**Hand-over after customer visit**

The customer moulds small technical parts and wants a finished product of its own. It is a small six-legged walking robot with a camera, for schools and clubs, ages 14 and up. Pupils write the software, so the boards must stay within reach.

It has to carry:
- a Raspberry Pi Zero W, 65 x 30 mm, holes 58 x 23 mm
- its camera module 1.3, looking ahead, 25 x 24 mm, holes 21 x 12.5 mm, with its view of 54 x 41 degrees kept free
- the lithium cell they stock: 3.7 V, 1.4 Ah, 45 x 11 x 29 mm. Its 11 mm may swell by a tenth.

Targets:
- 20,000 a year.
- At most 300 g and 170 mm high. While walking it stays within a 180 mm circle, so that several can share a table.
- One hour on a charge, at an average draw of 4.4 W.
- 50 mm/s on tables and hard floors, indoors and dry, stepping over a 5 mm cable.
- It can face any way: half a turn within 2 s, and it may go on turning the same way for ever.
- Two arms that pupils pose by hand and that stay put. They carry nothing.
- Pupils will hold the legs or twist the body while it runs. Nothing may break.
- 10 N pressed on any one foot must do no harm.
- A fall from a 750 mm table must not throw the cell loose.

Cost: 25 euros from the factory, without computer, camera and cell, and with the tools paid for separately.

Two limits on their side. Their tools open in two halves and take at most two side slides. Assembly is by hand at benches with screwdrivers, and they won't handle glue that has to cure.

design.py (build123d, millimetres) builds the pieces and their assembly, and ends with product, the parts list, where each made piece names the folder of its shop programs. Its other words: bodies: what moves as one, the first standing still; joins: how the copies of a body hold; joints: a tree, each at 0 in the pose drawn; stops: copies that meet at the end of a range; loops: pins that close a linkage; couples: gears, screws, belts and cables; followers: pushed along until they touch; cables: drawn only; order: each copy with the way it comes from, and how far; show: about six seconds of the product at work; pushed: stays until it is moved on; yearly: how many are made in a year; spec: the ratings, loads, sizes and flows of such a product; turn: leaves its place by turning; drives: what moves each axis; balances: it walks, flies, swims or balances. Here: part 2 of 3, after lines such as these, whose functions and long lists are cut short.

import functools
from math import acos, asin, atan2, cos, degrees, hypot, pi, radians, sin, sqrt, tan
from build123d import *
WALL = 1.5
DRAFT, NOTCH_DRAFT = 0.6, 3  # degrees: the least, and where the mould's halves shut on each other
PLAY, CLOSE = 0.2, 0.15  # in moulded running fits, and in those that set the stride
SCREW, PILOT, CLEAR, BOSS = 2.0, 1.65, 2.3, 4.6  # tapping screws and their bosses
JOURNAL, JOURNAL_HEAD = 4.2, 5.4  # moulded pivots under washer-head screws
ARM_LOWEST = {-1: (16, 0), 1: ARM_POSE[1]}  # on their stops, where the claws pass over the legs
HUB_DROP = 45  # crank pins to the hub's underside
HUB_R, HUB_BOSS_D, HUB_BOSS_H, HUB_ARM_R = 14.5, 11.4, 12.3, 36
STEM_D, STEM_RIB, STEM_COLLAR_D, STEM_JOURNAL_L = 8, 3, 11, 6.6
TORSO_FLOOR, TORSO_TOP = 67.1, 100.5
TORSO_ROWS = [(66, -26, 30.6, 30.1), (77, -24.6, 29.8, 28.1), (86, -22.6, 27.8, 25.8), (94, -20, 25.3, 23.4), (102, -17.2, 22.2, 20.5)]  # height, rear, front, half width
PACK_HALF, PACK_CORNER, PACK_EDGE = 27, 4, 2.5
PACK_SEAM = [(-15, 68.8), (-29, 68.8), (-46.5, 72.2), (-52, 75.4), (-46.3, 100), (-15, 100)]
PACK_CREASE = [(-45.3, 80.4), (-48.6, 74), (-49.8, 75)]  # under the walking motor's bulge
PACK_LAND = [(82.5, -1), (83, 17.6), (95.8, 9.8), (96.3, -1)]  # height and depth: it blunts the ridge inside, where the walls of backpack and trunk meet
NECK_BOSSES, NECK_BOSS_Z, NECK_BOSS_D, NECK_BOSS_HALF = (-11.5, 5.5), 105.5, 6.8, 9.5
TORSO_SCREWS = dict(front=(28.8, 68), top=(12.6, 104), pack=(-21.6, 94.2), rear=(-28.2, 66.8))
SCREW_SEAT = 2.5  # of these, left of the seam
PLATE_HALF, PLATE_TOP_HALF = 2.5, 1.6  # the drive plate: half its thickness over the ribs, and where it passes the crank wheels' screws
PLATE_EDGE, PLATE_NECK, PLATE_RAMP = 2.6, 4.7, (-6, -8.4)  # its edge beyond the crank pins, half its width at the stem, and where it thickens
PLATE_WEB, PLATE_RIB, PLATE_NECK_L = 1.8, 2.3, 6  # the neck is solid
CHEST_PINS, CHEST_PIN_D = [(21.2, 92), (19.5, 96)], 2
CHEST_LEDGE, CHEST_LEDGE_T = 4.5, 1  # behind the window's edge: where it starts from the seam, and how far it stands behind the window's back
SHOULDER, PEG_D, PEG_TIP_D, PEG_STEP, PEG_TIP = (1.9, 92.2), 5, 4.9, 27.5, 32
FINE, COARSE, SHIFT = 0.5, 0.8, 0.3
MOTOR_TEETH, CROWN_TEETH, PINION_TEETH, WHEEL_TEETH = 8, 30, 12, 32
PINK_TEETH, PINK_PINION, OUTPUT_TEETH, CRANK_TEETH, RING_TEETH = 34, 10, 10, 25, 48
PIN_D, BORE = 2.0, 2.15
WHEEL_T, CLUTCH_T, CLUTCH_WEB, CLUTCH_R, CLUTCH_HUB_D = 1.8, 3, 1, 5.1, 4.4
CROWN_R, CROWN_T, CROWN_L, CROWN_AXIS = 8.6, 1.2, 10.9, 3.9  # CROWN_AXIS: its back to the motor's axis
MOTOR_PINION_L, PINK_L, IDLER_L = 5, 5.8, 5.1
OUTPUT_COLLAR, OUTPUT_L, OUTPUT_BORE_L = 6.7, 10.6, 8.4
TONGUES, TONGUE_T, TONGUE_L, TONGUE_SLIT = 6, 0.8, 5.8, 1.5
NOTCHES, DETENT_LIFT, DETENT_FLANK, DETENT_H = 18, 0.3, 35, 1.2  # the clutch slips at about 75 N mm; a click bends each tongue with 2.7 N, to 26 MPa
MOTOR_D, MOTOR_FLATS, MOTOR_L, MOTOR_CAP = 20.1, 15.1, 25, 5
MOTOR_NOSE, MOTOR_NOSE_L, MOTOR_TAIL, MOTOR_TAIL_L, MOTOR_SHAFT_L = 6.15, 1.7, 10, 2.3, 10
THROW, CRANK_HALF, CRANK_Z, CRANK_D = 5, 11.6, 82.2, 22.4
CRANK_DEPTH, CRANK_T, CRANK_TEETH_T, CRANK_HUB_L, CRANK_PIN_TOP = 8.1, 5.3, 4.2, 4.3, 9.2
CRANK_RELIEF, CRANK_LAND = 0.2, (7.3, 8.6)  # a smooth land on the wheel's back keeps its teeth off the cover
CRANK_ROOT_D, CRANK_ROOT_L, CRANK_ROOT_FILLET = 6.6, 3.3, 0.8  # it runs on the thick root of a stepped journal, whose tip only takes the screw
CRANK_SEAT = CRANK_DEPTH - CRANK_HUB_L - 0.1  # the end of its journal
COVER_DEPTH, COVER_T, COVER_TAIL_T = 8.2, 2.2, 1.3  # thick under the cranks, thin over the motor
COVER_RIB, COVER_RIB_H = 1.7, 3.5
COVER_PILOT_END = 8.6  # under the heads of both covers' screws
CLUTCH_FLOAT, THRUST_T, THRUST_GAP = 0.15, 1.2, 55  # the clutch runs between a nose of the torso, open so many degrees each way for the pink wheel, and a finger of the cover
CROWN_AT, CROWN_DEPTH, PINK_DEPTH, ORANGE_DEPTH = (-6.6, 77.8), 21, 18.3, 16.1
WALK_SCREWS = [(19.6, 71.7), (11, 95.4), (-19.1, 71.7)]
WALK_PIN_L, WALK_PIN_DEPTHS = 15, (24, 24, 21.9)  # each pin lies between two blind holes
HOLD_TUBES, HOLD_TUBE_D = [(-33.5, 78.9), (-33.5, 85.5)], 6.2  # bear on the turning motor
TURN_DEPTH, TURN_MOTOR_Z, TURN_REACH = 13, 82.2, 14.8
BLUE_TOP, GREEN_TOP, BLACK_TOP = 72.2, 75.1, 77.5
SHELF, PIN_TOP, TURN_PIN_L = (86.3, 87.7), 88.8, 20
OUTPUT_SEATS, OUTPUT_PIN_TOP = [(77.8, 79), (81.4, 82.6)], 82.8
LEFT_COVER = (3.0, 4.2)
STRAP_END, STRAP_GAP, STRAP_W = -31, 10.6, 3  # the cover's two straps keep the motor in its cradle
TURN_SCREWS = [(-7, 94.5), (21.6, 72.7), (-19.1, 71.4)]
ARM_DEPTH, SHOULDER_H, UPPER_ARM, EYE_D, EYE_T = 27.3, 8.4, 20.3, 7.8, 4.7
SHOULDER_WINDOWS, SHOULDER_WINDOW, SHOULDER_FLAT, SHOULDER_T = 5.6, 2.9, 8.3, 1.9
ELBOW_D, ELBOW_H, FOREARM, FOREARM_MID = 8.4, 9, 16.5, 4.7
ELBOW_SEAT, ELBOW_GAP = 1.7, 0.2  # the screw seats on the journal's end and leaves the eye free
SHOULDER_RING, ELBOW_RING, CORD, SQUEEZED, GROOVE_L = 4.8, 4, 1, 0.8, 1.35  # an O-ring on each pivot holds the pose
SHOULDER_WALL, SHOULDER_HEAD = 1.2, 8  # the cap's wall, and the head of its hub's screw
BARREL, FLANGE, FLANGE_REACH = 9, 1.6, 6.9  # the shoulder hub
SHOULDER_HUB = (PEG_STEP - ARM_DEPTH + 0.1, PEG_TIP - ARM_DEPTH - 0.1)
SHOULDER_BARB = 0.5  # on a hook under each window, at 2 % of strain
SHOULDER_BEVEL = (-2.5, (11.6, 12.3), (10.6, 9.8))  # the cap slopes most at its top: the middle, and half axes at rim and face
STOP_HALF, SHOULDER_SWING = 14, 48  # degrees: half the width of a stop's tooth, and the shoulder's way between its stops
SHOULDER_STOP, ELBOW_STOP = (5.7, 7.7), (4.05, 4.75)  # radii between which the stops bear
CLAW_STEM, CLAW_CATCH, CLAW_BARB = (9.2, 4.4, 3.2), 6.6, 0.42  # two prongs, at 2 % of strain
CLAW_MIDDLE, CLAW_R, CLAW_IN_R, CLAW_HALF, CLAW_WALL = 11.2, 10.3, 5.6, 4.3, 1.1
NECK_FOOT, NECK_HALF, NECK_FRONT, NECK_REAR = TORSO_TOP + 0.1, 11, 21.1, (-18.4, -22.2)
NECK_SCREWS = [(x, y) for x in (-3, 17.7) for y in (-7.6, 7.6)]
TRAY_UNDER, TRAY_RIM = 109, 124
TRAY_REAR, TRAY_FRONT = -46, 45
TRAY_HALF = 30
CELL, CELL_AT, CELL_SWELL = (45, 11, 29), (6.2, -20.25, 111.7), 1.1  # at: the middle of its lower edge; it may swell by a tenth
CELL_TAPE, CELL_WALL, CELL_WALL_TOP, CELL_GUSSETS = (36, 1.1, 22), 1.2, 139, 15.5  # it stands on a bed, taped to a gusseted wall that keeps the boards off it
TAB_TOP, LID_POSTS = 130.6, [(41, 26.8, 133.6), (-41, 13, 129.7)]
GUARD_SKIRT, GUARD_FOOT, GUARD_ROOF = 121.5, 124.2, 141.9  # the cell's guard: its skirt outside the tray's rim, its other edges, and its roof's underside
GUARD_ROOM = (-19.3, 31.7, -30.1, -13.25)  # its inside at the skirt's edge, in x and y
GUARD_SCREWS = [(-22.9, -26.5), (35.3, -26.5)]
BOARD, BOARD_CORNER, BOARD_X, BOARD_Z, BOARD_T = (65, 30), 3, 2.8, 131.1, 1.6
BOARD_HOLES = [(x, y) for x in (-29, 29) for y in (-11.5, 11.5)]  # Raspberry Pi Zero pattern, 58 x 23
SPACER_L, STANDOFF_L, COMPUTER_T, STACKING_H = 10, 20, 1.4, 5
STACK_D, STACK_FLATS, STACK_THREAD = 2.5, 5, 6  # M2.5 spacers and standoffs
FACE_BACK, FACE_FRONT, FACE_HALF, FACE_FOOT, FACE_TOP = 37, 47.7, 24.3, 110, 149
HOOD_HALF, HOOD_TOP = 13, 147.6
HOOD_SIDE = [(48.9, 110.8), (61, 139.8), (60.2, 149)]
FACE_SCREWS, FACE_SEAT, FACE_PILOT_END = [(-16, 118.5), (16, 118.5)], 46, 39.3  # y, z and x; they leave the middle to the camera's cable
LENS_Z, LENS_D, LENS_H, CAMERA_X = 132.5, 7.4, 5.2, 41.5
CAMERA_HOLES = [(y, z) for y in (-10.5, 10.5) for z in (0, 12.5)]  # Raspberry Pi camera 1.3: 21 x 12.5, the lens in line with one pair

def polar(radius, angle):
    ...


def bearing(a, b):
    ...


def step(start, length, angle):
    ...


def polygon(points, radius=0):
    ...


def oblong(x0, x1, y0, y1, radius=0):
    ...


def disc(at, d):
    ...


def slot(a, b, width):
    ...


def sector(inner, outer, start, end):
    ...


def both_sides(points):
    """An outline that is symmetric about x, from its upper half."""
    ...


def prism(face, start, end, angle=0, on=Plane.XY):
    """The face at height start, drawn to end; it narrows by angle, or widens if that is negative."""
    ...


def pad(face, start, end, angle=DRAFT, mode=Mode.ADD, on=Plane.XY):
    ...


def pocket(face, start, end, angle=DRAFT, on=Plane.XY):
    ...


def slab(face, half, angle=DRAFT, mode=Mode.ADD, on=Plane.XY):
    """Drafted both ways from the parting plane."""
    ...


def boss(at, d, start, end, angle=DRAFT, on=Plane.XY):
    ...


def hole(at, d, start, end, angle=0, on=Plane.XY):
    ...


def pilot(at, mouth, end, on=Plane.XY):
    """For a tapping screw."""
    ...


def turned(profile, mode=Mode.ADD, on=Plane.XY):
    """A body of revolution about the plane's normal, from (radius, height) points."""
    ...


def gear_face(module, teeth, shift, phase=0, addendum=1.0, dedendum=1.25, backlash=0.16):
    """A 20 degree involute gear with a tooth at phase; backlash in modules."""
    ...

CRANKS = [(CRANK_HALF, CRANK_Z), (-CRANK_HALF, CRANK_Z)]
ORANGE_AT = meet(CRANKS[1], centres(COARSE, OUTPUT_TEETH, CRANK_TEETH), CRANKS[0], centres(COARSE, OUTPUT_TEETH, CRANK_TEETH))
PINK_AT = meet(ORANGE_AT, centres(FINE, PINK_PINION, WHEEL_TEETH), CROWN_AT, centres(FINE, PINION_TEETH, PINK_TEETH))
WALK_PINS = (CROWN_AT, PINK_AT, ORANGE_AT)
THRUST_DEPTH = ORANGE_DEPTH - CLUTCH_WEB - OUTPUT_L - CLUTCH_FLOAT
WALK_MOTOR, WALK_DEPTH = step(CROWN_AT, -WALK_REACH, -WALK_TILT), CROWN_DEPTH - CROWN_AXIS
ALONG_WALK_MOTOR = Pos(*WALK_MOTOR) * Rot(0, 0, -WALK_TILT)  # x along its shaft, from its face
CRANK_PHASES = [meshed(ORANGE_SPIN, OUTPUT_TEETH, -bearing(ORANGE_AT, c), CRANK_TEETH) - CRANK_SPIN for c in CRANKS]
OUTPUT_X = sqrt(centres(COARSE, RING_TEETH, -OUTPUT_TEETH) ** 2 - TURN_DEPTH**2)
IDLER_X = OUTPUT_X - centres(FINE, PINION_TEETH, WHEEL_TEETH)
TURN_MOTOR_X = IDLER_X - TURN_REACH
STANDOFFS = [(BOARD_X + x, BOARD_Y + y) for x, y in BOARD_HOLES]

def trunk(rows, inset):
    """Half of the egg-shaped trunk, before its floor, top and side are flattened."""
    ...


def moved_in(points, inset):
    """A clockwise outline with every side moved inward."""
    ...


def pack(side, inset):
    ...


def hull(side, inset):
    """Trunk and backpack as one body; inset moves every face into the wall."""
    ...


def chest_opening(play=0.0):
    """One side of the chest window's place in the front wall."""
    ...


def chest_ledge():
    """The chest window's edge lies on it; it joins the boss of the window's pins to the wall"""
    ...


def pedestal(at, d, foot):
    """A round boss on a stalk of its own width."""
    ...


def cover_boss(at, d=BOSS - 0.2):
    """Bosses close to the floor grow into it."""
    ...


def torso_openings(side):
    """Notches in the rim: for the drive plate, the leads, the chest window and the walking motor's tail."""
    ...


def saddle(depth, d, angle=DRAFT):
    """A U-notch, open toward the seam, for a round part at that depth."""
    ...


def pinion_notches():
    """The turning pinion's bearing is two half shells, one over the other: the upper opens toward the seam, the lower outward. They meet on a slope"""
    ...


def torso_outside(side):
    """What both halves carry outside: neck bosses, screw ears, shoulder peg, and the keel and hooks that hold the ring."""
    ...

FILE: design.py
def make_torso_right():
    wall = PACK_HALF + 2
    with BuildPart(mode=Mode.PRIVATE) as inside:
        for at, depth in zip(WALK_PINS, (CROWN_DEPTH + 0.1, PINK_DEPTH + 0.1, PINK_DEPTH + 0.3)):
            boss(at, BOSS, depth, wall, -DRAFT)
        toward_pink = bearing(ORANGE_AT, PINK_AT)
        pad(Pos(*ORANGE_AT) * sector(PIN_D / 2 + 0.1, BOSS / 2 - 0.05, toward_pink + THRUST_GAP, toward_pink + 360 - THRUST_GAP), ORANGE_DEPTH + CLUTCH_FLOAT, PINK_DEPTH + 0.3, -DRAFT)  # thrust nose
        for at in WALK_SCREWS:
            pad(cover_boss(at), COVER_DEPTH + COVER_T, wall, -DRAFT)
        boss(TORSO_SCREWS["pack"], BOSS - 0.4, 0, wall, -DRAFT)
        pad(slot(*CHEST_PINS, CHEST_PIN_D + 2), 2.6, wall, -DRAFT)
        pad(chest_ledge(), CHEST_LEDGE, wall, -DRAFT)
        # Cradle of the walking motor: a front wall, and two saddles under its can
        pad(ALONG_WALK_MOTOR * oblong(0.25, 1.45, -11, 9), WALK_DEPTH - 4, wall, -DRAFT)
        for x in (-7, -17):
            pad(ALONG_WALK_MOTOR * oblong(x - 0.6, x + 0.6, -20, 20), WALK_DEPTH + 1, wall, -DRAFT)
        pad(ALONG_WALK_MOTOR * oblong(-MOTOR_L - 3, -MOTOR_L - 0.25, -8, 8), WALK_DEPTH - 3, wall, -DRAFT)
        add(ALONG_WALK_MOTOR * prism(Pos(0, WALK_DEPTH) * can_face(0.1), -MOTOR_L + 2, -1, 0, Plane.YZ), mode=Mode.SUBTRACT)
        add(ALONG_WALK_MOTOR * prism(saddle(WALK_DEPTH, MOTOR_NOSE + 0.1), -1, 3, 0, Plane.YZ), mode=Mode.SUBTRACT)
        add(hull(-1, WALL / 2), mode=Mode.INTERSECT)
    with BuildPart() as half:
        add(hull(-1, 0))
        add(hull(-1, WALL), mode=Mode.SUBTRACT)
        pocket(polygon(PACK_LAND), PACK_SEAM[0][0], PACK_SEAM[0][0] - PACK_CORNER, 0, Plane.YZ)
        add(inside.part & prism(oblong(-60, 40, 60, 110), 0, wall))
        add(torso_openings(-1), mode=Mode.SUBTRACT)
        torso_outside(-1)
        add(prism(polygon(PACK_CREASE), PACK_HALF + 1, PACK_HALF - 5, 1) - pack(-1, 0.5), mode=Mode.SUBTRACT)
        for at, depth in zip(WALK_PINS, WALK_PIN_DEPTHS):
            hole(at, PIN_D + 0.05, PINK_DEPTH, depth)
        for at in WALK_SCREWS:
            pilot(at, COVER_DEPTH + COVER_T, COVER_DEPTH + COVER_PILOT_END)
        for at in TORSO_SCREWS.values():
            pilot(at, 0, 6.3)
        for at in CHEST_PINS:
            hole(at, CHEST_PIN_D + 0.1, 2, 5.6)
    return half.part


def make_torso_left():
    wall, floor = PACK_HALF + 2, TORSO_FLOOR + WALL
    along = Pos(TURN_MOTOR_X, TURN_MOTOR_Z)
    with BuildPart(mode=Mode.PRIVATE) as inside:
        for at in TURN_SCREWS:
            pad(cover_boss(at), LEFT_COVER[1], wall, -DRAFT)
        boss(TORSO_SCREWS["pack"], BOSS, 0, 1.1, 0)
        boss(TORSO_SCREWS["pack"], 6.6, 1.1, wall, -DRAFT)
        boss(TORSO_SCREWS["front"], 6.8, 1.1, wall, -DRAFT)
        pad(slot(*CHEST_PINS, CHEST_PIN_D + 2), 2.6, wall, -DRAFT)
        pad(chest_ledge(), CHEST_LEDGE, wall, -DRAFT)
        # Seats of the two upright gear pins
        pad(oblong(IDLER_X - 4, IDLER_X + 4, *SHELF), TURN_DEPTH - 3, wall, -DRAFT)
        pad(oblong(IDLER_X - 2.2, IDLER_X + 2.2, TORSO_FLOOR, floor + 1.2), TURN_DEPTH - 2.5, wall, -DRAFT)
        for seat in OUTPUT_SEATS:
            pad(oblong(OUTPUT_X - 2.4, OUTPUT_X + 2.4, *seat), TURN_DEPTH - 2.5, wall, -DRAFT)
        for x, z0, z1 in ((IDLER_X, floor + 0.2, floor + 2), (IDLER_X, SHELF[0] - 1, SHELF[1] + 1), (OUTPUT_X, BLACK_TOP, OUTPUT_PIN_TOP + 1)):
            pocket(Pos(x, 0) * saddle(TURN_DEPTH, PIN_D + 0.05), -z1, -z0, 0, Plane.XZ)
        # Cradle of the turning motor: a wall at each end, and two ribs along each flat
        for x0, x1, foot, d in ((0.25, 1.45, -9.6, MOTOR_NOSE), (-MOTOR_L - 1.45, -MOTOR_L - 0.25, -12, MOTOR_TAIL)):
            add(along * (prism(oblong(x0, x1, foot, 7.5), TURN_DEPTH - 4, wall, -DRAFT) - prism(saddle(TURN_DEPTH, d + 0.1), x0 - 1, x1 + 1, 0, Plane.YZ)))
        for x in (-10.5, -17.5):
            for way in (-1, 1):
                pad(along * oblong(x - 0.6, x + 0.6, *sorted((way * (MOTOR_FLATS / 2 + 0.25), way * 19))), TURN_DEPTH - 4, wall, -DRAFT)
        add(hull(1, WALL / 2), mode=Mode.INTERSECT)
    with BuildPart() as half:
        add(hull(1, 0))
        add(hull(1, WALL), mode=Mode.SUBTRACT)
        pocket(polygon(PACK_LAND), PACK_SEAM[0][0], PACK_SEAM[0][0] - PACK_CORNER, 0, Plane.YZ)
        add(inside.part & prism(oblong(-60, 40, 60, 110), 0, wall))
        add(torso_openings(1), mode=Mode.SUBTRACT)
        torso_outside(1)
        add(list(pinion_notches()), mode=Mode.SUBTRACT)
        for x in NECK_BOSSES:  # spigots that locate the right half
            boss((x, NECK_BOSS_Z), 4.6, 0, 2.1, 0)
            boss((x, NECK_BOSS_Z), 4.1, 0, -1.6, 3)
            hole((x, NECK_BOSS_Z), 2.1, -1.6, 2, 1)
        for at in TURN_SCREWS:
            pilot(at, LEFT_COVER[1], LEFT_COVER[0] + COVER_PILOT_END)
        for name, at in TORSO_SCREWS.items():
            hole(at, CLEAR, 0, SCREW_SEAT)
            if name in ("pack", "front"):
                hole(at, 4.2, SCREW_SEAT, wall, -DRAFT)
        hole(TORSO_SCREWS["pack"], 4.6, PACK_HALF - 1, PACK_HALF + 0.5, -35)  # its mouth is countersunk
        for at in CHEST_PINS:
            hole(at, CHEST_PIN_D + 0.1, 2, 5.6)
        mirror(about=Plane.XY, mode=Mode.REPLACE)
    return half.part


def make_chest_window():
    with BuildPart() as window:
        add(trunk(TORSO_ROWS, 0))
        add(chest_opening(0.1), mode=Mode.INTERSECT)
        pad(oblong(10, 34, 80, TORSO_TOP - 0.1), 0, 10, 1, Mode.INTERSECT)
        pad(polygon([step(CHEST_PINS[0], 2.3, 235), (24.4, 90.6), (22, 98), step(CHEST_PINS[1], 2.3, 150)], 0.5), 0, 0.8, 0)
        for at in CHEST_PINS:
            boss(at, CHEST_PIN_D + 0.08, 0, 5.2)
        mirror(about=Plane.XY)
    return window.part


def cover_ribs():
    """Each crank's journal stands on an upright rib, and is braced to its screw and to the clutch's bearing; ribs along foot and top tie them."""
    (front, top, rear), foot = WALK_SCREWS, TORSO_FLOOR + WALL + 1.8
    corner = (-CRANK_HALF, ORANGE_AT[1] + 1.4)
    ribs = [((rear[0], foot), (front[0], foot)), ((CRANK_HALF, foot), (CRANK_HALF, top[1])), ((-CRANK_HALF, foot), corner), (corner, (0, top[1] - 0.4)), ((0, top[1] - 0.4), top),
            (CRANKS[0], front), (CRANKS[1], rear), *((at, ORANGE_AT) for at in CRANKS)]
    return [slot(a, b, COVER_RIB) for a, b in ribs]


def thrust_finger():
    """It reaches over the output pinion's end, between the crank wheels' rims."""
    return pedestal(ORANGE_AT, BOSS - 0.2, ORANGE_AT[1] + CLUTCH_R + 2.4)


def make_walking_cover():
    """Holds the walking motor and the gear pins, and carries both crank wheels."""
    back, tail, ribs = COVER_DEPTH + COVER_T, COVER_DEPTH + COVER_TAIL_T, COVER_DEPTH + COVER_T + COVER_RIB_H
    motor = lambda x, y: (ALONG_WALK_MOTOR * Pos(x, y)).position
    edge = [(22.4, 69.2), (22.4, 80), (13.6, 97.9), (-6, 97.9), (-16, 89.5), motor(-3.5, 8.4), motor(-MOTOR_L + 2, 8.4), motor(-MOTOR_L - 0.1, 7), motor(-MOTOR_L - 0.1, -7), motor(-MOTOR_L + 2, -8.4), motor(-3, -8.4), (-22.3, 71.6), (-21, 69.2)]
    with BuildPart() as cover:
        pad(polygon(edge, 1.5), COVER_DEPTH, back, 0)
        pocket(ALONG_WALK_MOTOR * oblong(-2 * MOTOR_L, 0.4, -15, 15), back, tail, 0)
        # A tongue closes the backpack behind the motor
        pad(ALONG_WALK_MOTOR * oblong(-MOTOR_L - 1.3, -MOTOR_L + 2, -6.9, 6.9), COVER_DEPTH, tail, 0)
        for half, end in ((7, 0.1), (5, WALK_DEPTH - 2.4)):
            pad(ALONG_WALK_MOTOR * oblong(-MOTOR_L - 2.3, -MOTOR_L - 0.3, -half, half), tail, end)
        add(ALONG_WALK_MOTOR * prism(disc((0, WALK_DEPTH), MOTOR_TAIL + 0.1), -MOTOR_L - 3, -MOTOR_L, 0, Plane.YZ), mode=Mode.SUBTRACT)
        pocket(ALONG_WALK_MOTOR * oblong(-MOTOR_L - 0.2, -MOTOR_L + MOTOR_CAP + 1.5, -5.8, 5.8), COVER_DEPTH, tail, 0)  # terminals
        with BuildPart(mode=Mode.PRIVATE) as bracing:
            for rib in cover_ribs():
                pad(rib, back, ribs)
            for at in CRANKS:
                boss(at, BOSS, back, ribs)
            hole(ORANGE_AT, FINE * (WHEEL_TEETH + 4), ORANGE_DEPTH - CLUTCH_T - 2 * PLAY, ribs)  # lower under the clutch gear
            for at in WALK_SCREWS:
                pocket(cover_boss(at, BOSS + 0.5), back, ribs, -DRAFT)
        add(bracing.part)
        for at in CRANKS:
            boss(at, CRANK_ROOT_D, COVER_DEPTH, CRANK_DEPTH - CRANK_ROOT_L)
            fillet([e for e in cover.edges(Select.LAST).filter_by(GeomType.CIRCLE).group_by(Axis.Z)[-1] if e.radius < CRANK_ROOT_D], CRANK_ROOT_FILLET)
            boss(at, JOURNAL, CRANK_DEPTH - CRANK_ROOT_L, CRANK_SEAT)
            pilot(at, CRANK_SEAT, back)
            hole(at, PILOT + 0.4, back, ribs, -DRAFT)
        for at in HOLD_TUBES:
            top = sqrt((MOTOR_D / 2) ** 2 - max(abs(at[1] - TURN_MOTOR_Z) - HOLD_TUBE_D / 2, 0) ** 2) - TURN_DEPTH + 0.1
            boss(at, HOLD_TUBE_D + 0.6, COVER_DEPTH, top)
            hole(at, HOLD_TUBE_D - 2, top, COVER_DEPTH, DRAFT)
        boss(PINK_AT, BOSS, back, PINK_DEPTH - PINK_L - 0.1, 1)
        hole(CROWN_AT, BOSS + 0.6, back, CROWN_DEPTH - CROWN_L - 0.2)
        for at in (CROWN_AT, PINK_AT):
            hole(at, PIN_D + 0.05, WALK_PIN_DEPTHS[0] - WALK_PIN_L - PLAY, PINK_DEPTH)
        boss(ORANGE_AT, 2 * CLUTCH_R + 2.8, back, ORANGE_DEPTH - CLUTCH_T - PLAY)
        pad(thrust_finger(), COVER_DEPTH, THRUST_DEPTH - THRUST_T)
        hole(ORANGE_AT, 2 * CLUTCH_R + PLAY, THRUST_DEPTH, ORANGE_DEPTH, -DRAFT)
        for at in WALK_SCREWS:
            hole(at, CLEAR, COVER_DEPTH, back)
    return cover.part


def make_turning_cover():
    """Its tongues keep the upright pins in their notches, and its straps the motor in its cradle."""
    front, back = LEFT_COVER
    floor, reach = TORSO_FLOOR + WALL, TURN_DEPTH - PIN_D / 2 - 0.05
    low, high = TURN_MOTOR_Z - STRAP_GAP / 2, TURN_MOTOR_Z + STRAP_GAP / 2
    edge = [(24, 69.2), (24, 76), (14.5, 91), (-3, 91), (-4.6, 97), (-9.6, 97), (-14.6, high + STRAP_W), (STRAP_END, high + STRAP_W), (STRAP_END, high), (-15.6, high),
            (-15.6, low), (STRAP_END, low), (STRAP_END, low - STRAP_W), (-21.4, low - STRAP_W), (-21.4, 69.2)]
    with BuildPart() as cover:
        pad(polygon(edge, 1.2), front, back, 0)
        for x, foot, top, roof in ((IDLER_X, SHELF[0], PIN_TOP, 3), (OUTPUT_X, OUTPUT_SEATS[0][0], OUTPUT_PIN_TOP, 1.5)):
            pad(oblong(x - roof, x + roof, top + 0.1, top + 1.5), back, TURN_DEPTH + 2)
            pad(oblong(x - 0.95, x + 0.95, foot, top + 0.8), back, reach)
        pad(oblong(IDLER_X - 0.95, IDLER_X + 0.95, floor + 0.25, floor + 1.3), front, reach)
        for at in TURN_SCREWS:
            hole(at, CLEAR, front, back)
        mirror(about=Plane.XY, mode=Mode.REPLACE)
    return cover.part


# ---------------------------------------------------------------- gears: z from the wheel's back

def make_motor_pinion():
    with BuildPart() as pinion:
        pad(gear_face(FINE, MOTOR_TEETH, SHIFT, addendum=0.85, dedendum=1.1, backlash=0.25), 0, MOTOR_PINION_L, 0)
        hole((0, 0), PIN_D - 0.02, 0, MOTOR_PINION_L)  # the shaft's knurl bites in
    return pinion.part


def make_crown_gear():
    tip = CROWN_AXIS - FINE * (MOTOR_TEETH / 2 + SHIFT - 0.85)
    with BuildPart() as crown:
        boss((0, 0), 2 * CROWN_R, 0, CROWN_T, 0)
        sections = [Plane.YZ.offset(r) * polygon([(-root, CROWN_T - 0.1), (root, CROWN_T - 0.1), (top, tip), (-top, tip)]) for r, root, top in ((7.3, 0.44, 0.18), (CROWN_R - 0.05, 0.52, 0.1))]
        with PolarLocations(0, CROWN_TEETH):
            add(Solid.make_loft([s.outer_wire() for s in sections], ruled=True))
        boss((0, 0), 8.6, CROWN_T, CROWN_L - 8.4, 15)
        pad(gear_face(FINE, PINION_TEETH, SHIFT), CROWN_T, CROWN_L - 0.6, 0)
        boss((0, 0), 4.6, CROWN_L - 0.6, CROWN_L, 15)
        hole((0, 0), BORE, 0, CROWN_L)
    return crown.part


def compound_gear(teeth, pinion_teeth, length):
    with BuildPart() as gear:
        pad(gear_face(FINE, teeth, -SHIFT), 0, WHEEL_T, 0)
        pad(gear_face(FINE, pinion_teeth, SHIFT), WHEEL_T, length, 0)
        hole((0, 0), BORE, 0, length)
    return gear.part


def make_pink_gear():
    return compound_gear(PINK_TEETH, PINK_PINION, PINK_L)


def make_idler_gear():
    return compound_gear(WHEEL_TEETH, PINION_TEETH, IDLER_L)


def detent_face(crest, land):
    """A ridge along the axis with two slanted flanks, from within the collar out to that radius."""
    root = CLUTCH_R - 0.3
    return polygon(both_sides([(root, land / 2 + (crest - root) * tan(radians(90 - DETENT_FLANK))), (crest, land / 2)]))


def make_clutch_gear():
    """Its notched recess drives the output pinion's detents, which slip when a hand forces the legs or the torso."""
    recess = CLUTCH_R + PLAY / 2
    with BuildPart() as gear:
        pad(gear_face(FINE, WHEEL_TEETH, -SHIFT), 0, CLUTCH_T, 0)
        hole((0, 0), 2 * recess, CLUTCH_WEB, CLUTCH_T)
        with PolarLocations(0, NOTCHES):
            pocket(detent_face(recess + DETENT_LIFT + 0.1, 0.2), CLUTCH_WEB, CLUTCH_T, 0)
        turned([(0, CLUTCH_T - 0.5), (recess - 0.05, CLUTCH_T - 0.5), (recess + 0.5, CLUTCH_T), (0, CLUTCH_T)], Mode.SUBTRACT)  # lead-in
        boss((0, 0), CLUTCH_HUB_D, CLUTCH_WEB, CLUTCH_T)
        hole((0, 0), BORE, 0, CLUTCH_T)
    return gear.part


def clutch_slits():
    """They free the detent tongues."""
    slit = prism(oblong(3, 6.5, -TONGUE_SLIT / 2, TONGUE_SLIT / 2), 0, TONGUE_L, NOTCH_DRAFT)
    return [Rot(0, 0, (k + 0.5) * 360 / TONGUES) * slit for k in range(TONGUES)]


def make_output_pinion():
    with BuildPart() as pinion:
        boss((0, 0), 2 * CLUTCH_R, 0, OUTPUT_COLLAR)
        with PolarLocations(0, TONGUES):
            pad(detent_face(CLUTCH_R + PLAY / 2 + DETENT_LIFT, 0.3), 0, DETENT_H)
        inner = CLUTCH_R - TONGUE_T
        groove = polygon([(CLUTCH_HUB_D / 2, 0), (inner, 0), (inner - 0.07, TONGUE_L + 0.05), (CLUTCH_HUB_D / 2 + 0.07, TONGUE_L + 0.05)])
        add(Solid.revolve(Plane.XZ * groove.fillet_2d(0.5, groove.vertices().group_by(Axis.Y)[-1]), 360, Axis.Z), mode=Mode.SUBTRACT)
        add(clutch_slits(), mode=Mode.SUBTRACT)
        hole((0, 0), CLUTCH_HUB_D + 1, 0, CLUTCH_T - CLUTCH_WEB)  # its hub meets the gear's
        pad(gear_face(COARSE, OUTPUT_TEETH, SHIFT, addendum=0.95), OUTPUT_COLLAR, OUTPUT_L)
        hole((0, 0), BORE, 0, OUTPUT_BORE_L)
        hole((0, 0), 1.4, 0, OUTPUT_L)
    return pinion.part


def crank_wheel(phase):
    """Its pin lies on x; phase sets the teeth so that both pins run together."""
    root, web = (CRANK_ROOT_D + CLOSE) / 2, CRANK_T - WALL
    with BuildPart() as wheel:
        pad(gear_face(COARSE, CRANK_TEETH, -SHIFT, phase), CRANK_TEETH_T, CRANK_RELIEF)
        boss((0, 0), 2 * CRANK_LAND[1], CRANK_RELIEF, 0, 0)
        boss((0, 0), CRANK_D, CRANK_TEETH_T, CRANK_T, 0)
        with BuildSketch(mode=Mode.PRIVATE) as core:
            Circle(CRANK_LAND[0])
            Circle(root + WALL, mode=Mode.SUBTRACT)
        pocket(core.face(), 0, web, 1)
        pad(oblong(root + 1, CRANK_LAND[1], -JOURNAL / 2, JOURNAL / 2), web, web - 1.4, 1)  # under the pin
        boss((THROW, 0), JOURNAL, CRANK_T, CRANK_PIN_TOP, 0)
        pilot((THROW, 0), CRANK_PIN_TOP, web - 0.3)
        lead_in, step_at, tip = CRANK_ROOT_FILLET - 0.2, CRANK_ROOT_L + 0.1, JOURNAL / 2 + CLOSE
        turned([(0, 0), (root + lead_in, 0), (root, lead_in), (root - 0.03, step_at), (tip, step_at), (tip, CRANK_HUB_L), (0, CRANK_HUB_L)], Mode.SUBTRACT)
        hole((0, 0), JOURNAL_HEAD + 0.3, CRANK_HUB_L, CRANK_T)
        notch = phase + round((150 - phase) * CRANK_TEETH / 360 - 0.5) * 360 / CRANK_TEETH + 180 / CRANK_TEETH
        pocket(Rot(0, 0, notch) * polygon(both_sides([(10.1, 0.3), (11.5, 0.9)])), CRANK_TEETH_T, CRANK_T, 0)  # timing notch
    return wheel.part


def make_front_crank():
    return crank_wheel(CRANK_PHASES[0])


def make_rear_crank():
    return crank_wheel(CRANK_PHASES[1])


def stem_collar(d, y, length=1.3):
    with BuildPart(mode=Mode.PRIVATE) as collar:
        slab(oblong(-d, d, y, y + length), d / 2 + 1)
        pad(disc((0, 0), d), y - 1, y + length + 1, 0, Mode.INTERSECT, Plane.ZX)
    return collar.part

def make_drive_plate():
    """Hangs on both crank pins and runs between the torso's cheeks; its stem carries the hub. The origin lies between the pins."""
    collar, end = HUB_BOSS_H + 0.1 - HUB_DROP, -HUB_DROP - 0.1
    top, foot = CRANK_DEPTH - CRANK_PIN_TOP + 0.1, CRANK_DEPTH - CRANK_T - 0.1
    side, (thin, thick) = CRANK_HALF + PLATE_EDGE, PLATE_RAMP
    flank = [(side, PLATE_EDGE), (side, -2), (PLATE_NECK, collar + 4), (PLATE_NECK, collar + 0.6)]
    edge = flank + [(-x, y) for x, y in reversed(flank)]
    with BuildPart() as plate:
        slab(polygon(edge), PLATE_HALF, 1)
        pad(polygon(both_sides([(collar, PLATE_HALF), (thick, PLATE_HALF), (thin, PLATE_TOP_HALF), (side, PLATE_TOP_HALF)])), -side, side, 0, Mode.INTERSECT, Plane.YZ)
        with BuildSketch(mode=Mode.PRIVATE) as panels:
            add(polygon(moved_in(edge, PLATE_RIB)))
            add([oblong(-15, 15, thin, thin + 1), oblong(-PLATE_RIB / 2, PLATE_RIB / 2, collar, 0), oblong(-15, 15, -0.9, PLATE_EDGE),
                 oblong(-15, 15, collar, collar + PLATE_NECK_L)], mode=Mode.SUBTRACT)
            add(oblong(-CRANK_HALF, CRANK_HALF, 0.1, PLATE_EDGE - 1.1))
        for panel in panels.faces():
            for way in (-1, 1):
                pocket(panel.fillet_2d(0.5, panel.vertices()), way * PLATE_WEB / 2, way * PLATE_HALF, 0)
        for x in (-CRANK_HALF, CRANK_HALF):
            turned([(0, top), (3.4, top), (3.4, PLATE_TOP_HALF), (2.8, foot), (0, foot)], on=Plane((x, 0, 0)))  # its cone passes the crank wheel's screw
            hole((x, 0), JOURNAL_HEAD + 0.6, top, -PLATE_TOP_HALF)
            hole((x, 0), JOURNAL + CLOSE, top, foot)
        for sizes in ((STEM_COLLAR_D, collar), (STEM_D, collar - 2.1, 2.4), (STEM_D - 0.3, end + 5.3), (STEM_D - 0.3, end + 2.2)):
            add(stem_collar(*sizes))
        with BuildPart(mode=Mode.PRIVATE) as stem:  # a cross between the collars
            slab(oblong(-STEM_D, STEM_D, end + 2.6, collar + 0.5), STEM_RIB / 2, 0)
            slab(oblong(-STEM_RIB / 2, STEM_RIB / 2, end + 2.6, collar + 0.5), STEM_D)
            pad(disc((0, 0), STEM_D - 0.4), end, collar + 1, 0, Mode.INTERSECT, Plane.ZX)
        add(stem.part)
        turned([(0, end), (JOURNAL / 2 - 0.3, end), (JOURNAL / 2, end + 0.3), (JOURNAL / 2, end + STEM_JOURNAL_L), (0, end + STEM_JOURNAL_L)], on=Plane.ZX)
        pilot((0, 0), end, end + STEM_JOURNAL_L - 1, Plane.ZX)
    return plate.part


# ---------------------------------------------------------------- arms

def shoulder_face():
    """The shoulder cap's outline: round on top, flat below."""
    with BuildSketch() as sketch:
        with BuildLine():
            top = ThreePointArc((10.4, -4.4), (0, 9.6), (-10.4, -4.4))
            Polyline(top @ 1, (-8.9, -8), (-4.8, -10.7), (4.8, -10.7), (8.9, -8), top @ 0)
        make_face()
    return sketch.face()


def shoulder_room(inset):
    with BuildSketch(mode=Mode.PRIVATE) as room:
        add(shoulder_face())
        offset(amount=-inset, kind=Kind.INTERSECTION)
        add(oblong(-12, 12, SHOULDER_FLAT + 0.2 - inset, 12), mode=Mode.SUBTRACT)
    return room.face()


def shoulder_cone(inset):
    middle, *ends = SHOULDER_BEVEL
    return Solid.make_loft([Pos(0, middle, z) * Wire([Edge.make_ellipse(x - inset, y - inset)]) for z, (x, y) in zip((0, SHOULDER_H), ends)], ruled=True)


def shoulder_windows():
    """Each window goes on down to a hook's barb, as the steel that forms it."""
    ceiling, half = SHOULDER_H - SHOULDER_T, SHOULDER_WINDOW / 2
    near, far = SHOULDER_WINDOWS - half, SHOULDER_WINDOWS + half
    steps = [(SHOULDER_H + 1, -0.03, -0.03), (ceiling, 0.02, 0.02), (SHOULDER_HUB[0] - 0.05, 0.45, 0.09)]  # height, and how far three sides and the hook's side are drawn in
    window = Solid.make_loft([(Pos(0, 0, z) * oblong(near + a, far - b, a - half, half - a)).outer_wire() for z, a, b in steps], ruled=True)
    return [window, Rot(0, 0, 180) * window]


def barrel_face(more=0.0):
    """Square with cut corners: it keys the cap to the shoulder hub."""
    flat, short = BARREL / 2 + more, BARREL / 3 + more * tan(radians(22.5))
    return polygon(both_sides([(-flat, short), (-short, flat), (short, flat), (flat, short)]))


def make_shoulder_hub():
    """Turns on the torso's peg under a washer-head screw. The upper arm snaps over its two wings, and the torso's stop stands between them"""
    (foot, top), gap = SHOULDER_HUB, SHOULDER_SWING / 2 + STOP_HALF
    wing = [(FLANGE_REACH, 2.5), polar(SHOULDER_STOP[1] + 0.1, 90 - gap), polar(BARREL / 2, 90 - gap)]
    with BuildPart() as hub:
        pad(polygon(both_sides(wing + [(-x, y) for x, y in reversed(wing)])), foot, foot + FLANGE, 0)
        chamfer([hub.faces().sort_by(Axis.Z)[-1].edges().sort_by(Axis.X)[end] for end in (0, -1)], 0.3)
        pad(barrel_face(), foot, foot + FLANGE, 0)
        pad(barrel_face(), foot + FLANGE, top)
        hole((0, 0), PEG_D + CLOSE, foot, top)
        o_ring_groove(PEG_TIP_D, Plane((0, 0, top), z_dir=(0, 0, -1)))
    return hub.part


def o_ring_groove(pivot, mouth):
    r = pivot / 2 + SQUEEZED
    turned([(0, 0), (r + 0.2, 0), (r, 0.3), (r, GROOVE_L), (0, GROOVE_L)], Mode.SUBTRACT, mouth)


def make_upper_arm():
    with BuildPart() as arm:
        pad(shoulder_face(), 0, SHOULDER_H, 4)
        add(shoulder_cone(0), mode=Mode.INTERSECT)
        with BuildSketch(Plane.YZ):
            with BuildLine():
                crown = ThreePointArc((-12, SHOULDER_H - 0.7), (-1, SHOULDER_H - 0.05), (12, SHOULDER_H - 1))
                Polyline(crown @ 1, (12, 10), (-12, 10), crown @ 0)
            make_face()
        extrude(amount=12, both=True, mode=Mode.SUBTRACT)
        fillet(arm.faces().sort_by(Axis.Z)[-1].edges(), 0.8)
        pocket(oblong(-3.9, 3.9, SHOULDER_FLAT, 12), 0, SHOULDER_H, -1)  # the notch in its rim
        sections = {v: polygon([(-w, 0), (w, 0), (w - 0.15, h), (-w + 0.15, h)]) for v, w, h in ((9.5, 4.7, 6.8), (UPPER_ARM - 2, 2.9, 5.6))}
        loft([Plane.XZ.offset(v) * face.fillet_2d(2, face.vertices().group_by(Axis.Y)[-1]) for v, face in sections.items()], ruled=True)
        hole((0, -UPPER_ARM), ELBOW_D + 0.5, EYE_T, SHOULDER_H, -1)
        boss((0, -UPPER_ARM), EYE_D, 0, EYE_T, 1)
        right, left = (fore - upper - STOP_HALF for upper, fore in ARM_LOWEST.values())  # one end of this rib stops the right forearm, the other the left
        pad(Pos(0, -UPPER_ARM) * sector(3.2, ELBOW_STOP[1], -180 - left, right), 0, EYE_T)
        hole((0, -UPPER_ARM), JOURNAL + 0.15, 0, EYE_T)
        hole((0, -UPPER_ARM), JOURNAL_HEAD + 0.3, ELBOW_SEAT + 0.15, 0)
        o_ring_groove(JOURNAL, Plane((0, -UPPER_ARM, EYE_T), z_dir=(0, 0, -1)))
        ceiling, (catch, _) = SHOULDER_H - SHOULDER_T, SHOULDER_HUB
        add(prism(shoulder_room(SHOULDER_WALL), 0, ceiling, 4) & shoulder_cone(SHOULDER_WALL + 0.1), mode=Mode.SUBTRACT)
        pocket(polygon([(-2.9, -10.9), (2.9, -10.9), (1.9, -15.4), (-1.9, -15.4)]), 0, 4.4, 1)
        # The hub's socket and the two hooks
        socket = prism(barrel_face(1.2), ceiling, catch + FLANGE + 0.05, DRAFT) - prism(barrel_face(0.03), catch + FLANGE, ceiling, DRAFT)
        add(socket - prism(oblong(-9, 9, -2.5, 2.5), ceiling, 0, -DRAFT))
        far, barb = SHOULDER_WINDOWS + SHOULDER_WINDOW / 2, FLANGE_REACH - SHOULDER_BARB
        side = polygon([(far - 0.1, ceiling), (far - 0.2, catch), (barb, catch), (barb, catch - 0.35), (far + 0.1, -1.3), (far + 0.9, -1.3), (far + 1, ceiling)])
        hook = prism(side, -2, 2, 0, Plane.XZ) & prism(oblong(4, 10, -SHOULDER_WINDOW / 2 + 0.03, SHOULDER_WINDOW / 2 - 0.03), ceiling, -2, 4)
        add([hook, Rot(0, 0, 180) * hook])
        add(shoulder_windows(), mode=Mode.SUBTRACT)
    return arm.part


def claw_socket():
    _, width, thick = CLAW_STEM
    return prism(oblong(-width / 2 - 0.1, width / 2 + 0.1, -thick / 2 - 0.1, thick / 2 + 0.1), FOREARM + 0.1, FOREARM - CLAW_CATCH, DRAFT, Plane.YZ)


def claw_catch():
    """An opening in the forearm's inner side."""
    length, width, thick = CLAW_STEM
    return prism(oblong(FOREARM - length - 0.4, FOREARM - CLAW_CATCH + 0.1, -width / 2 - CLAW_BARB - 0.15, width / 2 + CLAW_BARB + 0.15), thick / 2 + 0.1, -4, -DRAFT)


def make_forearm():
    """z is measured from the middle of its thickness."""
    eye = EYE_T + ELBOW_GAP - FOREARM_MID
    with BuildPart() as arm:
        outline = polygon(both_sides([(2, 3.5), (FOREARM, 5.3)]))
        slab(outline, 3.5, 3)
        fillet(arm.faces().sort_by(Axis.Z)[-1].edges().sort_by(SortBy.LENGTH)[-2:], 1)
        hole((0, 0), EYE_D + 2.2, eye, -4, -1)
        boss((0, 0), ELBOW_D, eye, ELBOW_H - FOREARM_MID, 1)
        fillet(arm.faces().sort_by(Axis.Z)[-1].edges(), 0.6)
        pad(sector(ELBOW_STOP[0], EYE_D / 2 + 1.6, -STOP_HALF, STOP_HALF), eye, -3.5)  # the stop's tooth
        boss((0, 0), JOURNAL, eye, ELBOW_SEAT - FOREARM_MID)
        pilot((0, 0), ELBOW_SEAT - FOREARM_MID, ELBOW_H - FOREARM_MID - 1.4)
        add([claw_socket(), claw_catch()], mode=Mode.SUBTRACT)
        pocket(oblong(FOREARM - 5.9, FOREARM - 1.2, -1.3, 1.3), 1, 4, -1)
    return arm.part


def claw_face(inset):
    """Round at the back, pointed above and below."""
    with BuildSketch(mode=Mode.PRIVATE) as outline:
        with BuildLine():
            back = ThreePointArc((CLAW_MIDDLE, CLAW_R), (1.6, 0), (CLAW_MIDDLE, -CLAW_R))
            Polyline(back @ 0, (20.6, 5.2), (21.8, 2), (21.8, -2), (20.6, -5.2), back @ 1)
        make_face()
        if inset:
            offset(amount=-inset, kind=Kind.INTERSECTION)
    return outline.face()


def make_claw():
    """A thin outer bow and an inner ring, joined at the jaws, on a stem of two prongs."""
    length, width, thick = CLAW_STEM
    middle, side = (CLAW_MIDDLE, 0), width / 2
    with BuildPart() as claw:
        jaws = polygon(both_sides([(CLAW_MIDDLE, 2), (17, 2), (19.4, 2.4), (21.2, 1.9), (23, 1.9)]))
        slab((claw_face(0) - disc(middle, 2 * CLAW_IN_R) - jaws).face(), CLAW_HALF, 1)
        within = claw_face(CLAW_WALL) & (Pos(0.5, 0) * claw_face(CLAW_WALL))  # the bow thickens toward the stem
        gap = lambda angle: (within & (Pos(*middle) * sector(CLAW_IN_R + CLAW_WALL, 2 * CLAW_R, angle, 360 - angle))).face()
        slab(gap(52), CLAW_HALF, -1, Mode.SUBTRACT)
        for way in (-1, 1):
            pocket(gap(36), way * 2.6, way * CLAW_HALF, -1)
        slab(disc((CLAW_MIDDLE - CLAW_IN_R, 0), CLAW_WALL), 3, 1)  # a nub in the grip
        slab(oblong(0.1, 2.4, -3.4, 3.4), 3, 1)
        stem = both_sides([(-length, side - 0.3), (-CLAW_CATCH - 0.3, side + CLAW_BARB), (-CLAW_CATCH, side + CLAW_BARB), (-CLAW_CATCH, side - 0.05), (0.5, side + 0.05)])
        slab((polygon(stem) - polygon(both_sides([(-length - 1, 1.1), (-0.5, 0.6)]), 0.4)).face(), thick / 2, 0)
    return claw.part


# ---------------------------------------------------------------- head

def neck_body(inset):
    sections = [Pos(0, 0, z) * oblong(rear + inset, NECK_FRONT - inset + flare, inset - NECK_HALF - flare, NECK_HALF - inset + flare, 3.5 - inset)
                for z, rear, flare in zip((NECK_FOOT, TRAY_UNDER), NECK_REAR, (0, 0.1))]
    side = polygon([(NECK_REAR[0] - 0.1, NECK_FOOT), (NECK_FRONT + 1, NECK_FOOT), (NECK_FRONT + 1, TRAY_UNDER), (NECK_REAR[1] - 0.1, TRAY_UNDER)])
    heel = prism(side.fillet_2d(4, [side.vertices().sort_by_distance((NECK_REAR[0], NECK_FOOT))[0]]), -NECK_HALF - 1, NECK_HALF + 1, 0, Plane.XZ)
    return Solid.make_loft([section.outer_wire() for section in sections], ruled=True) & heel


def neck_screw_hole(x, way):
    with BuildPart(mode=Mode.PRIVATE) as room:
        turned([(0, NECK_BOSS_HALF), (CLEAR / 2, NECK_BOSS_HALF), (CLEAR / 2, NECK_HALF - 0.85), (2.2, NECK_HALF + 0.2), (0, NECK_HALF + 0.2)], on=Plane((x, 0, NECK_BOSS_Z), z_dir=(0, way, 0)))
    return room.part


def make_neck():
    with BuildPart() as neck:
        add(neck_body(0))
        pad(polygon([(-20, TRAY_UNDER), (-32, TRAY_UNDER), (-32, TRAY_UNDER - 1), (-20, TRAY_UNDER - 2)]), -5, 5, 0, on=Plane.XZ)  # tail under the tray
        add(neck_body(WALL - 0.1), mode=Mode.SUBTRACT)
        for x, y in NECK_SCREWS:
            pad(pedestal((x, y), BOSS, y * (NECK_HALF - 0.9) / abs(y)), NECK_FOOT, TRAY_UNDER)
            pilot((x, y), TRAY_UNDER, NECK_FOOT + WALL)
        add([neck_screw_hole(x, way) for x in NECK_BOSSES for way in (-1, 1)], mode=Mode.SUBTRACT)
    return neck.part


@functools.cache
def tray_body(inset):
    """A bowl: its rear curves in far, its sides and front less."""
    sections = []
    for angle in (12, 26, 40, 54, 68, 80, 88):
        rise, draw = (cos(radians(12)) - cos(radians(angle))) / (cos(radians(12)) - cos(radians(88))), 1 - sin(radians(angle))
        z = TRAY_UNDER + inset + rise * (TRAY_RIM - TRAY_UNDER - inset + (0.5 if inset else 0))
        lean = 0.02 * (TRAY_RIM - z)
        rear, front, half = TRAY_REAR + inset + lean + (15 - 0.5 * inset) * draw, TRAY_FRONT - inset - lean - (8 - inset) * draw, TRAY_HALF - inset - lean - (5.4 - 1.2 * inset) * draw
        face = oblong(rear, front, -half, half)
        face = face.fillet_2d(20 - inset - 5 * draw, face.vertices().group_by(Axis.X)[0])
        sections.append(Pos(0, 0, z) * face.fillet_2d(3.5 - inset, face.vertices().group_by(Axis.X)[-1]).outer_wire())
    return Solid.make_loft(sections)


def make_tray():
    floor, (x, y, z), (length, thick, _) = TRAY_UNDER + WALL, CELL_AT, CELL
    ends, side, wall = (x - length / 2 - 1.3, x + length / 2 + 1.3), y - thick / 2 - CELL_SWELL, y + thick / 2 + CELL_TAPE[1]
    with BuildPart(mode=Mode.PRIVATE) as inside:
        for at in STANDOFFS:
            boss(at, 7.4, BOARD_Z - STANDOFF_L, TRAY_UNDER, -DRAFT)
        for px, py, top in LID_POSTS:
            for way in (-1, 1):
                boss((px, way * py), 3.8, top - 1, TRAY_UNDER, -DRAFT)
                turned([(0, top - 1), (1.9, top - 1), (1.1, top), (0, top)], on=Plane((px, way * py, 0)))
        for end, way in zip(ends, (1, -1)):  # corner tabs round the cell
            tab = prism(oblong(*sorted((end - way * 1.3, end + way * 7.6)), side - 1.85, side - 0.1), TAB_TOP, TRAY_UNDER, -DRAFT)
            add(tab - prism(polygon([(end + way * 4, TAB_TOP), (end + way * 8.5, TAB_TOP), (end + way * 8.5, TRAY_RIM - 1.5)]), 20, 35, 0, Plane.XZ))
            pad(oblong(*sorted((end - way * 1.3, end - way * 0.15)), side - 1.5, wall + CELL_WALL + 0.3), TAB_TOP, TRAY_UNDER, -DRAFT)
        pad(oblong(ends[0] - 1, ends[1] + 1, side - 1, wall + 0.6), z, TRAY_UNDER, 0)  # bed
        outline = [(ends[0] - 0.7, TRAY_UNDER), (ends[1] + 0.7, TRAY_UNDER), (ends[1] + 0.7, TAB_TOP - 1), (ends[1] - 3, CELL_WALL_TOP), (ends[0] + 5, CELL_WALL_TOP), (ends[0] - 0.7, TAB_TOP - 1)]
        add(prism(oblong(ends[0] - 2, ends[1] + 2, wall, wall + CELL_WALL), CELL_WALL_TOP, TRAY_UNDER, -DRAFT) & prism(polygon(outline), 0, TRAY_HALF, 0, Plane.XZ))
        gusset = prism(oblong(-0.45, 0.45, 0.3, 7), TRAY_RIM + 3, TRAY_UNDER, -DRAFT) & prism(polygon([(0, TRAY_UNDER), (6, TRAY_UNDER), (1, TRAY_RIM + 3), (0, TRAY_RIM + 3)]), -2, 2, 0, Plane.YZ)
        add([Pos(x + k * CELL_GUSSETS, wall) * gusset for k in (-1, 0, 1)])
        for py, pz in FACE_SCREWS:
            pad(oblong(FACE_PILOT_END - 1.2, TRAY_FRONT, py - BOSS / 2 + 0.3, py + BOSS / 2 - 0.3), pz + BOSS / 2 - 0.3, TRAY_UNDER, -DRAFT)
        for at in GUARD_SCREWS:
            boss(at, BOSS, GUARD_FOOT, TRAY_UNDER, -DRAFT)
        add(tray_body(WALL / 2) + prism(oblong(TRAY_REAR, TRAY_FRONT, -TRAY_HALF, TRAY_HALF), TRAY_RIM, 140), mode=Mode.INTERSECT)
    with BuildPart() as tray:
        add(tray_body(0))
        add(tray_body(WALL), mode=Mode.SUBTRACT)
        add(inside.part)
        for at in STANDOFFS:
            turned([(0, 0), (2.5, 0), (BOARD_HOLE_D / 2, 1.15), (BOARD_HOLE_D / 2, 3), (0, 3)], Mode.SUBTRACT, Plane((*at, TRAY_UNDER)))  # countersunk
        for at in NECK_SCREWS:
            hole(at, CLEAR, TRAY_UNDER, floor)
        pocket(oblong(NECK_REAR[1] + 1.8, NECK_BOSSES[0] + 2, -4.5, 4.5, 1.5), TRAY_UNDER, floor, 0)  # passes the motor plugs, and clears the torso's gate marks
        for at in FACE_SCREWS:
            pilot(at, TRAY_FRONT, FACE_PILOT_END, Plane.YZ)
        for at in GUARD_SCREWS:
            pilot(at, GUARD_FOOT, GUARD_FOOT - 6)
    return tray.part


def make_cell_guard():
    """A hood over the cell, screwed to the tray. Its skirt leans on the tray's rim, and its inner edge lies just above the cell's wall."""
    (x0, x1, y0, y1), y = GUARD_ROOM, CELL_AT[1]
    with BuildPart() as guard:
        pad(oblong(x0 - WALL, x1 + WALL, y0 - WALL, y1 + 1.15, 2), GUARD_SKIRT, GUARD_ROOF + WALL)
        fillet(guard.faces().sort_by(Axis.Z)[-1].edges(), 0.8)
        pad(slot(*GUARD_SCREWS, BOSS), GUARD_FOOT, GUARD_FOOT + WALL)  # ears
        pocket(oblong(x0 - 5, x1 + 5, y0 - 0.15, 0), GUARD_SKIRT, GUARD_FOOT)  # only the skirt passes the rim
        pocket(oblong(x0, x1, y0, y1), GUARD_SKIRT, GUARD_ROOF)
        over_wall = [(x0 - 0.3, GUARD_SKIRT), (x1 + 0.3, GUARD_SKIRT), (x1 + 0.2, TAB_TOP + 0.4), (x1 - 3.9, CELL_WALL_TOP + 0.3), (x0 + 6.1, CELL_WALL_TOP + 0.3), (x0 - 0.2, TAB_TOP + 0.4)]
        pocket(polygon(over_wall), 11, 14, 0, Plane.XZ)
        leads = [(y - 2.5, GUARD_SKIRT), (y + 2.5, GUARD_SKIRT), (y + 2.3, TAB_TOP + 3.2), (y - 2.3, TAB_TOP + 3.2)]
        pocket(polygon(leads), x0 - 3, x0 + 1, 0, Plane.YZ)
        for at in GUARD_SCREWS:
            hole(at, CLEAR, GUARD_FOOT, GUARD_FOOT + WALL)
    return guard.part


@functools.cache
def face_body(inset):
    with BuildPart(mode=Mode.PRIVATE) as body:
        outline = oblong(-FACE_HALF + inset, FACE_HALF - inset, FACE_FOOT + inset, FACE_TOP - inset)
        outline = outline.fillet_2d(11 - inset, outline.vertices().group_by(Axis.Y)[-1])
        pad(outline.fillet_2d(7 - inset, outline.vertices().group_by(Axis.Y)[0]), FACE_BACK - inset, FACE_FRONT - inset, 1, on=Plane.YZ)
        fillet(body.faces().sort_by(Axis.X)[-1].edges(), 6 - inset)
    return body.part


def tray_room():
    """What the front plate leaves free for the tray's nose."""
    nose = [(TRAY_FRONT + 0.15, TRAY_RIM + 0.2), (TRAY_FRONT - 0.3, 117), (TRAY_FRONT - 1.4, 113.2), (TRAY_FRONT - 4.3, 110)]
    with BuildSketch() as side:
        with BuildLine():
            Spline(*nose)
            Polyline(nose[-1], (TRAY_FRONT - 6.5, TRAY_UNDER - 1), (30, TRAY_UNDER - 1), (30, TRAY_RIM + 1), nose[0])
        make_face()
    return prism(side.face(), -TRAY_HALF, TRAY_HALF, 0, Plane.XZ)


def make_front_plate():
    with BuildPart(mode=Mode.PRIVATE) as hood:
        for inset, mode in ((0, Mode.ADD), (WALL, Mode.SUBTRACT)):
            outline = oblong(-HOOD_HALF + inset, HOOD_HALF - inset, FACE_FOOT + 0.8 - 2 * inset, HOOD_TOP - inset)
            pad(outline.fillet_2d(4 - inset, outline.vertices().group_by(Axis.Y)[-1]), FACE_FRONT - 5, 63, DRAFT if mode == Mode.ADD else -DRAFT, mode, Plane.YZ)
        side = polygon([(40, HOOD_SIDE[0][1] - 1), (HOOD_SIDE[0][0] - 0.4, HOOD_SIDE[0][1] - 1), *HOOD_SIDE[1:], (40, HOOD_SIDE[2][1])], 0.8)
        pad(side, -20, 20, 0, Mode.INTERSECT, Plane.XZ)
    with BuildPart() as plate:
        add(face_body(0))
        add(hood.part)
        add(face_body(WALL), mode=Mode.SUBTRACT)
        for y, z in CAMERA_HOLES:
            add(prism(pedestal((y, LENS_Z + z), BOSS - 0.4, FACE_TOP) if z else disc((y, LENS_Z), BOSS - 0.4), CAMERA_X, FACE_FRONT, -DRAFT, Plane.YZ) & face_body(WALL / 2))
            pilot((y, LENS_Z + z), CAMERA_X, CAMERA_X + 4.5, Plane.YZ)
        add(tray_room(), mode=Mode.SUBTRACT)
        for at in FACE_SCREWS:  # each boss is shaped to the tray's nose and bears on it
            add((prism(disc(at, 6.6), TRAY_FRONT - 2, FACE_FRONT, -DRAFT, Plane.YZ) & face_body(WALL / 2)) - tray_body(0))
            hole(at, CLEAR, TRAY_FRONT - 2, FACE_FRONT, on=Plane.YZ)
            hole(at, 4.2, FACE_SEAT, FACE_FRONT, -DRAFT, Plane.YZ)
        hole((0, LENS_Z), LENS_D + 0.6, FACE_FRONT - WALL, FACE_FRONT, -10, Plane.YZ)
    return plate.part


HEADER = (0, -11.5, 20, 2.54)  # 40-pin Raspberry Pi header: place on the board, columns, pitch
SOCKETS = dict(walk=(-30.5, -4, 180), turn=(-30.5, 4, 180), cell=(-19.6, 10.2, 90))  # side entry: pins' middle, way of the mouth
SOCKET_PINS = dict(walk=(2, 0.75), turn=(2, 0.75), cell=(2.5, 1))  # pitch and hole: JST PH for the motors, XH for the cell
BOARD_HOLE_D = 2.7


def header_pins():
    x, y, columns, pitch = HEADER
    return [(x + pitch * (k - (columns - 1) / 2), y + way * pitch / 2) for k in range(columns) for way in (-1, 1)]


def socket_pins(name):
    """Pins 1 and 2."""
    x, y, mouth = SOCKETS[name]
    return [step((x, y), way * SOCKET_PINS[name][0] / 2, mouth + 90) for way in (-1, 1)]


def make_driver_board():
    with BuildPart() as board:
        pad(oblong(-BOARD[0] / 2, BOARD[0] / 2, -BOARD[1] / 2, BOARD[1] / 2, BOARD_CORNER), 0, BOARD_T, 0)
        with Locations(*BOARD_HOLES):
            Hole(BOARD_HOLE_D / 2)
        with Locations(*header_pins()):
            Hole(0.5)
        for name, (_, d) in SOCKET_PINS.items():
            with Locations(*socket_pins(name)):
                Hole(d / 2)
    return board.part


# ---------------------------------------------------------------- bought parts

def can_face(play=0.0, less=0.0):
    return (disc((0, 0), MOTOR_D + 2 * play - less) & oblong(-15, 15, -MOTOR_FLATS / 2 - play, MOTOR_FLATS / 2 + play)).face()


def make_motor():
    with BuildPart() as motor:
        pad(can_face(), 0, MOTOR_CAP - MOTOR_L, 0)
        fillet(motor.faces().sort_by(Axis.Z)[-1].edges(), 0.9)
        pad(can_face(less=0.6), MOTOR_CAP - MOTOR_L, -MOTOR_L, 0)
        boss((0, 0), MOTOR_NOSE, 0, MOTOR_NOSE_L, 0)
        boss((0, 0), MOTOR_TAIL, -MOTOR_L, -MOTOR_L - MOTOR_TAIL_L, 0)
        boss((0, 0), PIN_D, -MOTOR_L, -MOTOR_L - 3, 0)
        pad(oblong(-4.25, 4.25, 7, MOTOR_FLATS / 2 + 1.4), -MOTOR_L, MOTOR_CAP - MOTOR_L, 0)  # terminal block
        for x in (-3.6, 3.6):
            pad(oblong(x - 0.15, x + 0.15, 8, MOTOR_FLATS / 2 + 3.2), 1.5 - MOTOR_L, 3.5 - MOTOR_L, 0)
        hole((0, 0), PIN_D + 0.04, -4, MOTOR_NOSE_L)
    return motor.part


def make_motor_shaft():
    with BuildPart() as shaft:
        turned([(0, -3.9), (PIN_D / 2, -3.9), (PIN_D / 2, MOTOR_SHAFT_L - 0.2), (PIN_D / 2 - 0.2, MOTOR_SHAFT_L), (0, MOTOR_SHAFT_L)])
        with Locations((0, 0, MOTOR_SHAFT_L - 3.2)), PolarLocations(PIN_D / 2 - 0.08, 12):
            Box(0.16, 0.16, 4, rotation=(0, 0, 45))  # knurl
    return shaft.part


def make_capacitor():
    """A ceramic disc across a motor's terminals, in the motor's coordinates."""
    with BuildPart() as capacitor:
        y, z = MOTOR_FLATS / 2 + 2.5, 2.5 - MOTOR_L
        boss((0, z), 4.4, -y - 1, -y + 1, 0, Plane.XZ)
        fillet(capacitor.edges(), 0.7)
        boss((y, z), 0.5, -3.45, 3.45, 0, Plane.YZ)
    return capacitor.part


def gear_pin(length):
    with BuildPart() as pin:
        Cylinder(PIN_D / 2, length, align=(Align.CENTER, Align.CENTER, Align.MIN))
        chamfer(pin.edges().filter_by(GeomType.CIRCLE), 0.2)
    return pin.part


def cross_recess(top, span):
    for x, y in ((span, 0.22), (0.22, span)):
        pocket(oblong(-x, x, -y, y), top, top - 0.8, 0)


def tapping_screw(d, length, flange=0):
    head, high = 1.9 * d, 0.83 * d
    with BuildPart() as screw:
        turned([(0, -length), (0.1 * d, -length), (d / 2, 0.8 * d - length), (d / 2, 0), (head / 2, 0), (head / 2, 0.58 * high), (0.65 * d, high), (0, high)])
        if flange:
            boss((0, 0), flange, 0, 0.5, 0)
        cross_recess(high, 0.5 * d)
    return screw.part


def make_neck_screw():
    with BuildPart() as screw:
        turned([(0, -6), (0.2, -6), (SCREW / 2, -3.6), (SCREW / 2, -1), (SCREW, 0), (0, 0)])
        cross_recess(0, 1)
    return screw.part


def make_standoff_screw():
    with BuildPart() as screw:
        turned([(0, -6), (STACK_D / 2, -6), (STACK_D / 2, -1.25), (2.35, -0.15), (2.35, 0), (0, 0)])
        cross_recess(0, 1.2)
    return screw.part


def make_stack_screw():
    with BuildPart() as screw:
        turned([(0, -5), (STACK_D / 2, -5), (STACK_D / 2, 0), (2.3, 0), (2.3, 0.4), (1.7, 0.9), (0, 0.9)])
        cross_recess(0.9, 1.2)
    return screw.part


def o_ring(bore):
    with BuildPart() as ring:
        Torus((bore + CORD) / 2, CORD / 2)
    return ring.part


def spacer(length, hexagon, stud):
    """Tapped at the top; at the foot it has a stud, or is tapped too."""
    with BuildPart() as post:
        pad(polygon([polar(STACK_FLATS / sqrt(3), a) for a in range(0, 360, 60)]) if hexagon else disc((0, 0), STACK_FLATS), 0, length, 0)
        hole((0, 0), STACK_D, length, length - STACK_THREAD)
        if stud:
            boss((0, 0), STACK_D, 0, -STACK_THREAD, 0)
        else:
            hole((0, 0), STACK_D, 0, STACK_THREAD)
    return post.part


def make_cell():
    length, thick, high = CELL
    with BuildPart() as cell:
        pad(oblong(-length / 2 + 5.5, length / 2, -thick / 2, thick / 2), 0, high - 0.6, 0)
        fillet(cell.edges(), 1.8)
        pad(oblong(-length / 2 + 5.5, length / 2 - 1, -thick / 2 + 0.8, thick / 2 - 2.4), high - 1.2, high, 0)  # the pouch's seam, folded flat
        pad(oblong(-length / 2, -length / 2 + 7, -thick / 2 + 1, thick / 2 - 1, 1), 0.3, high - 0.3, 0)  # protection board under tape
    return cell.part
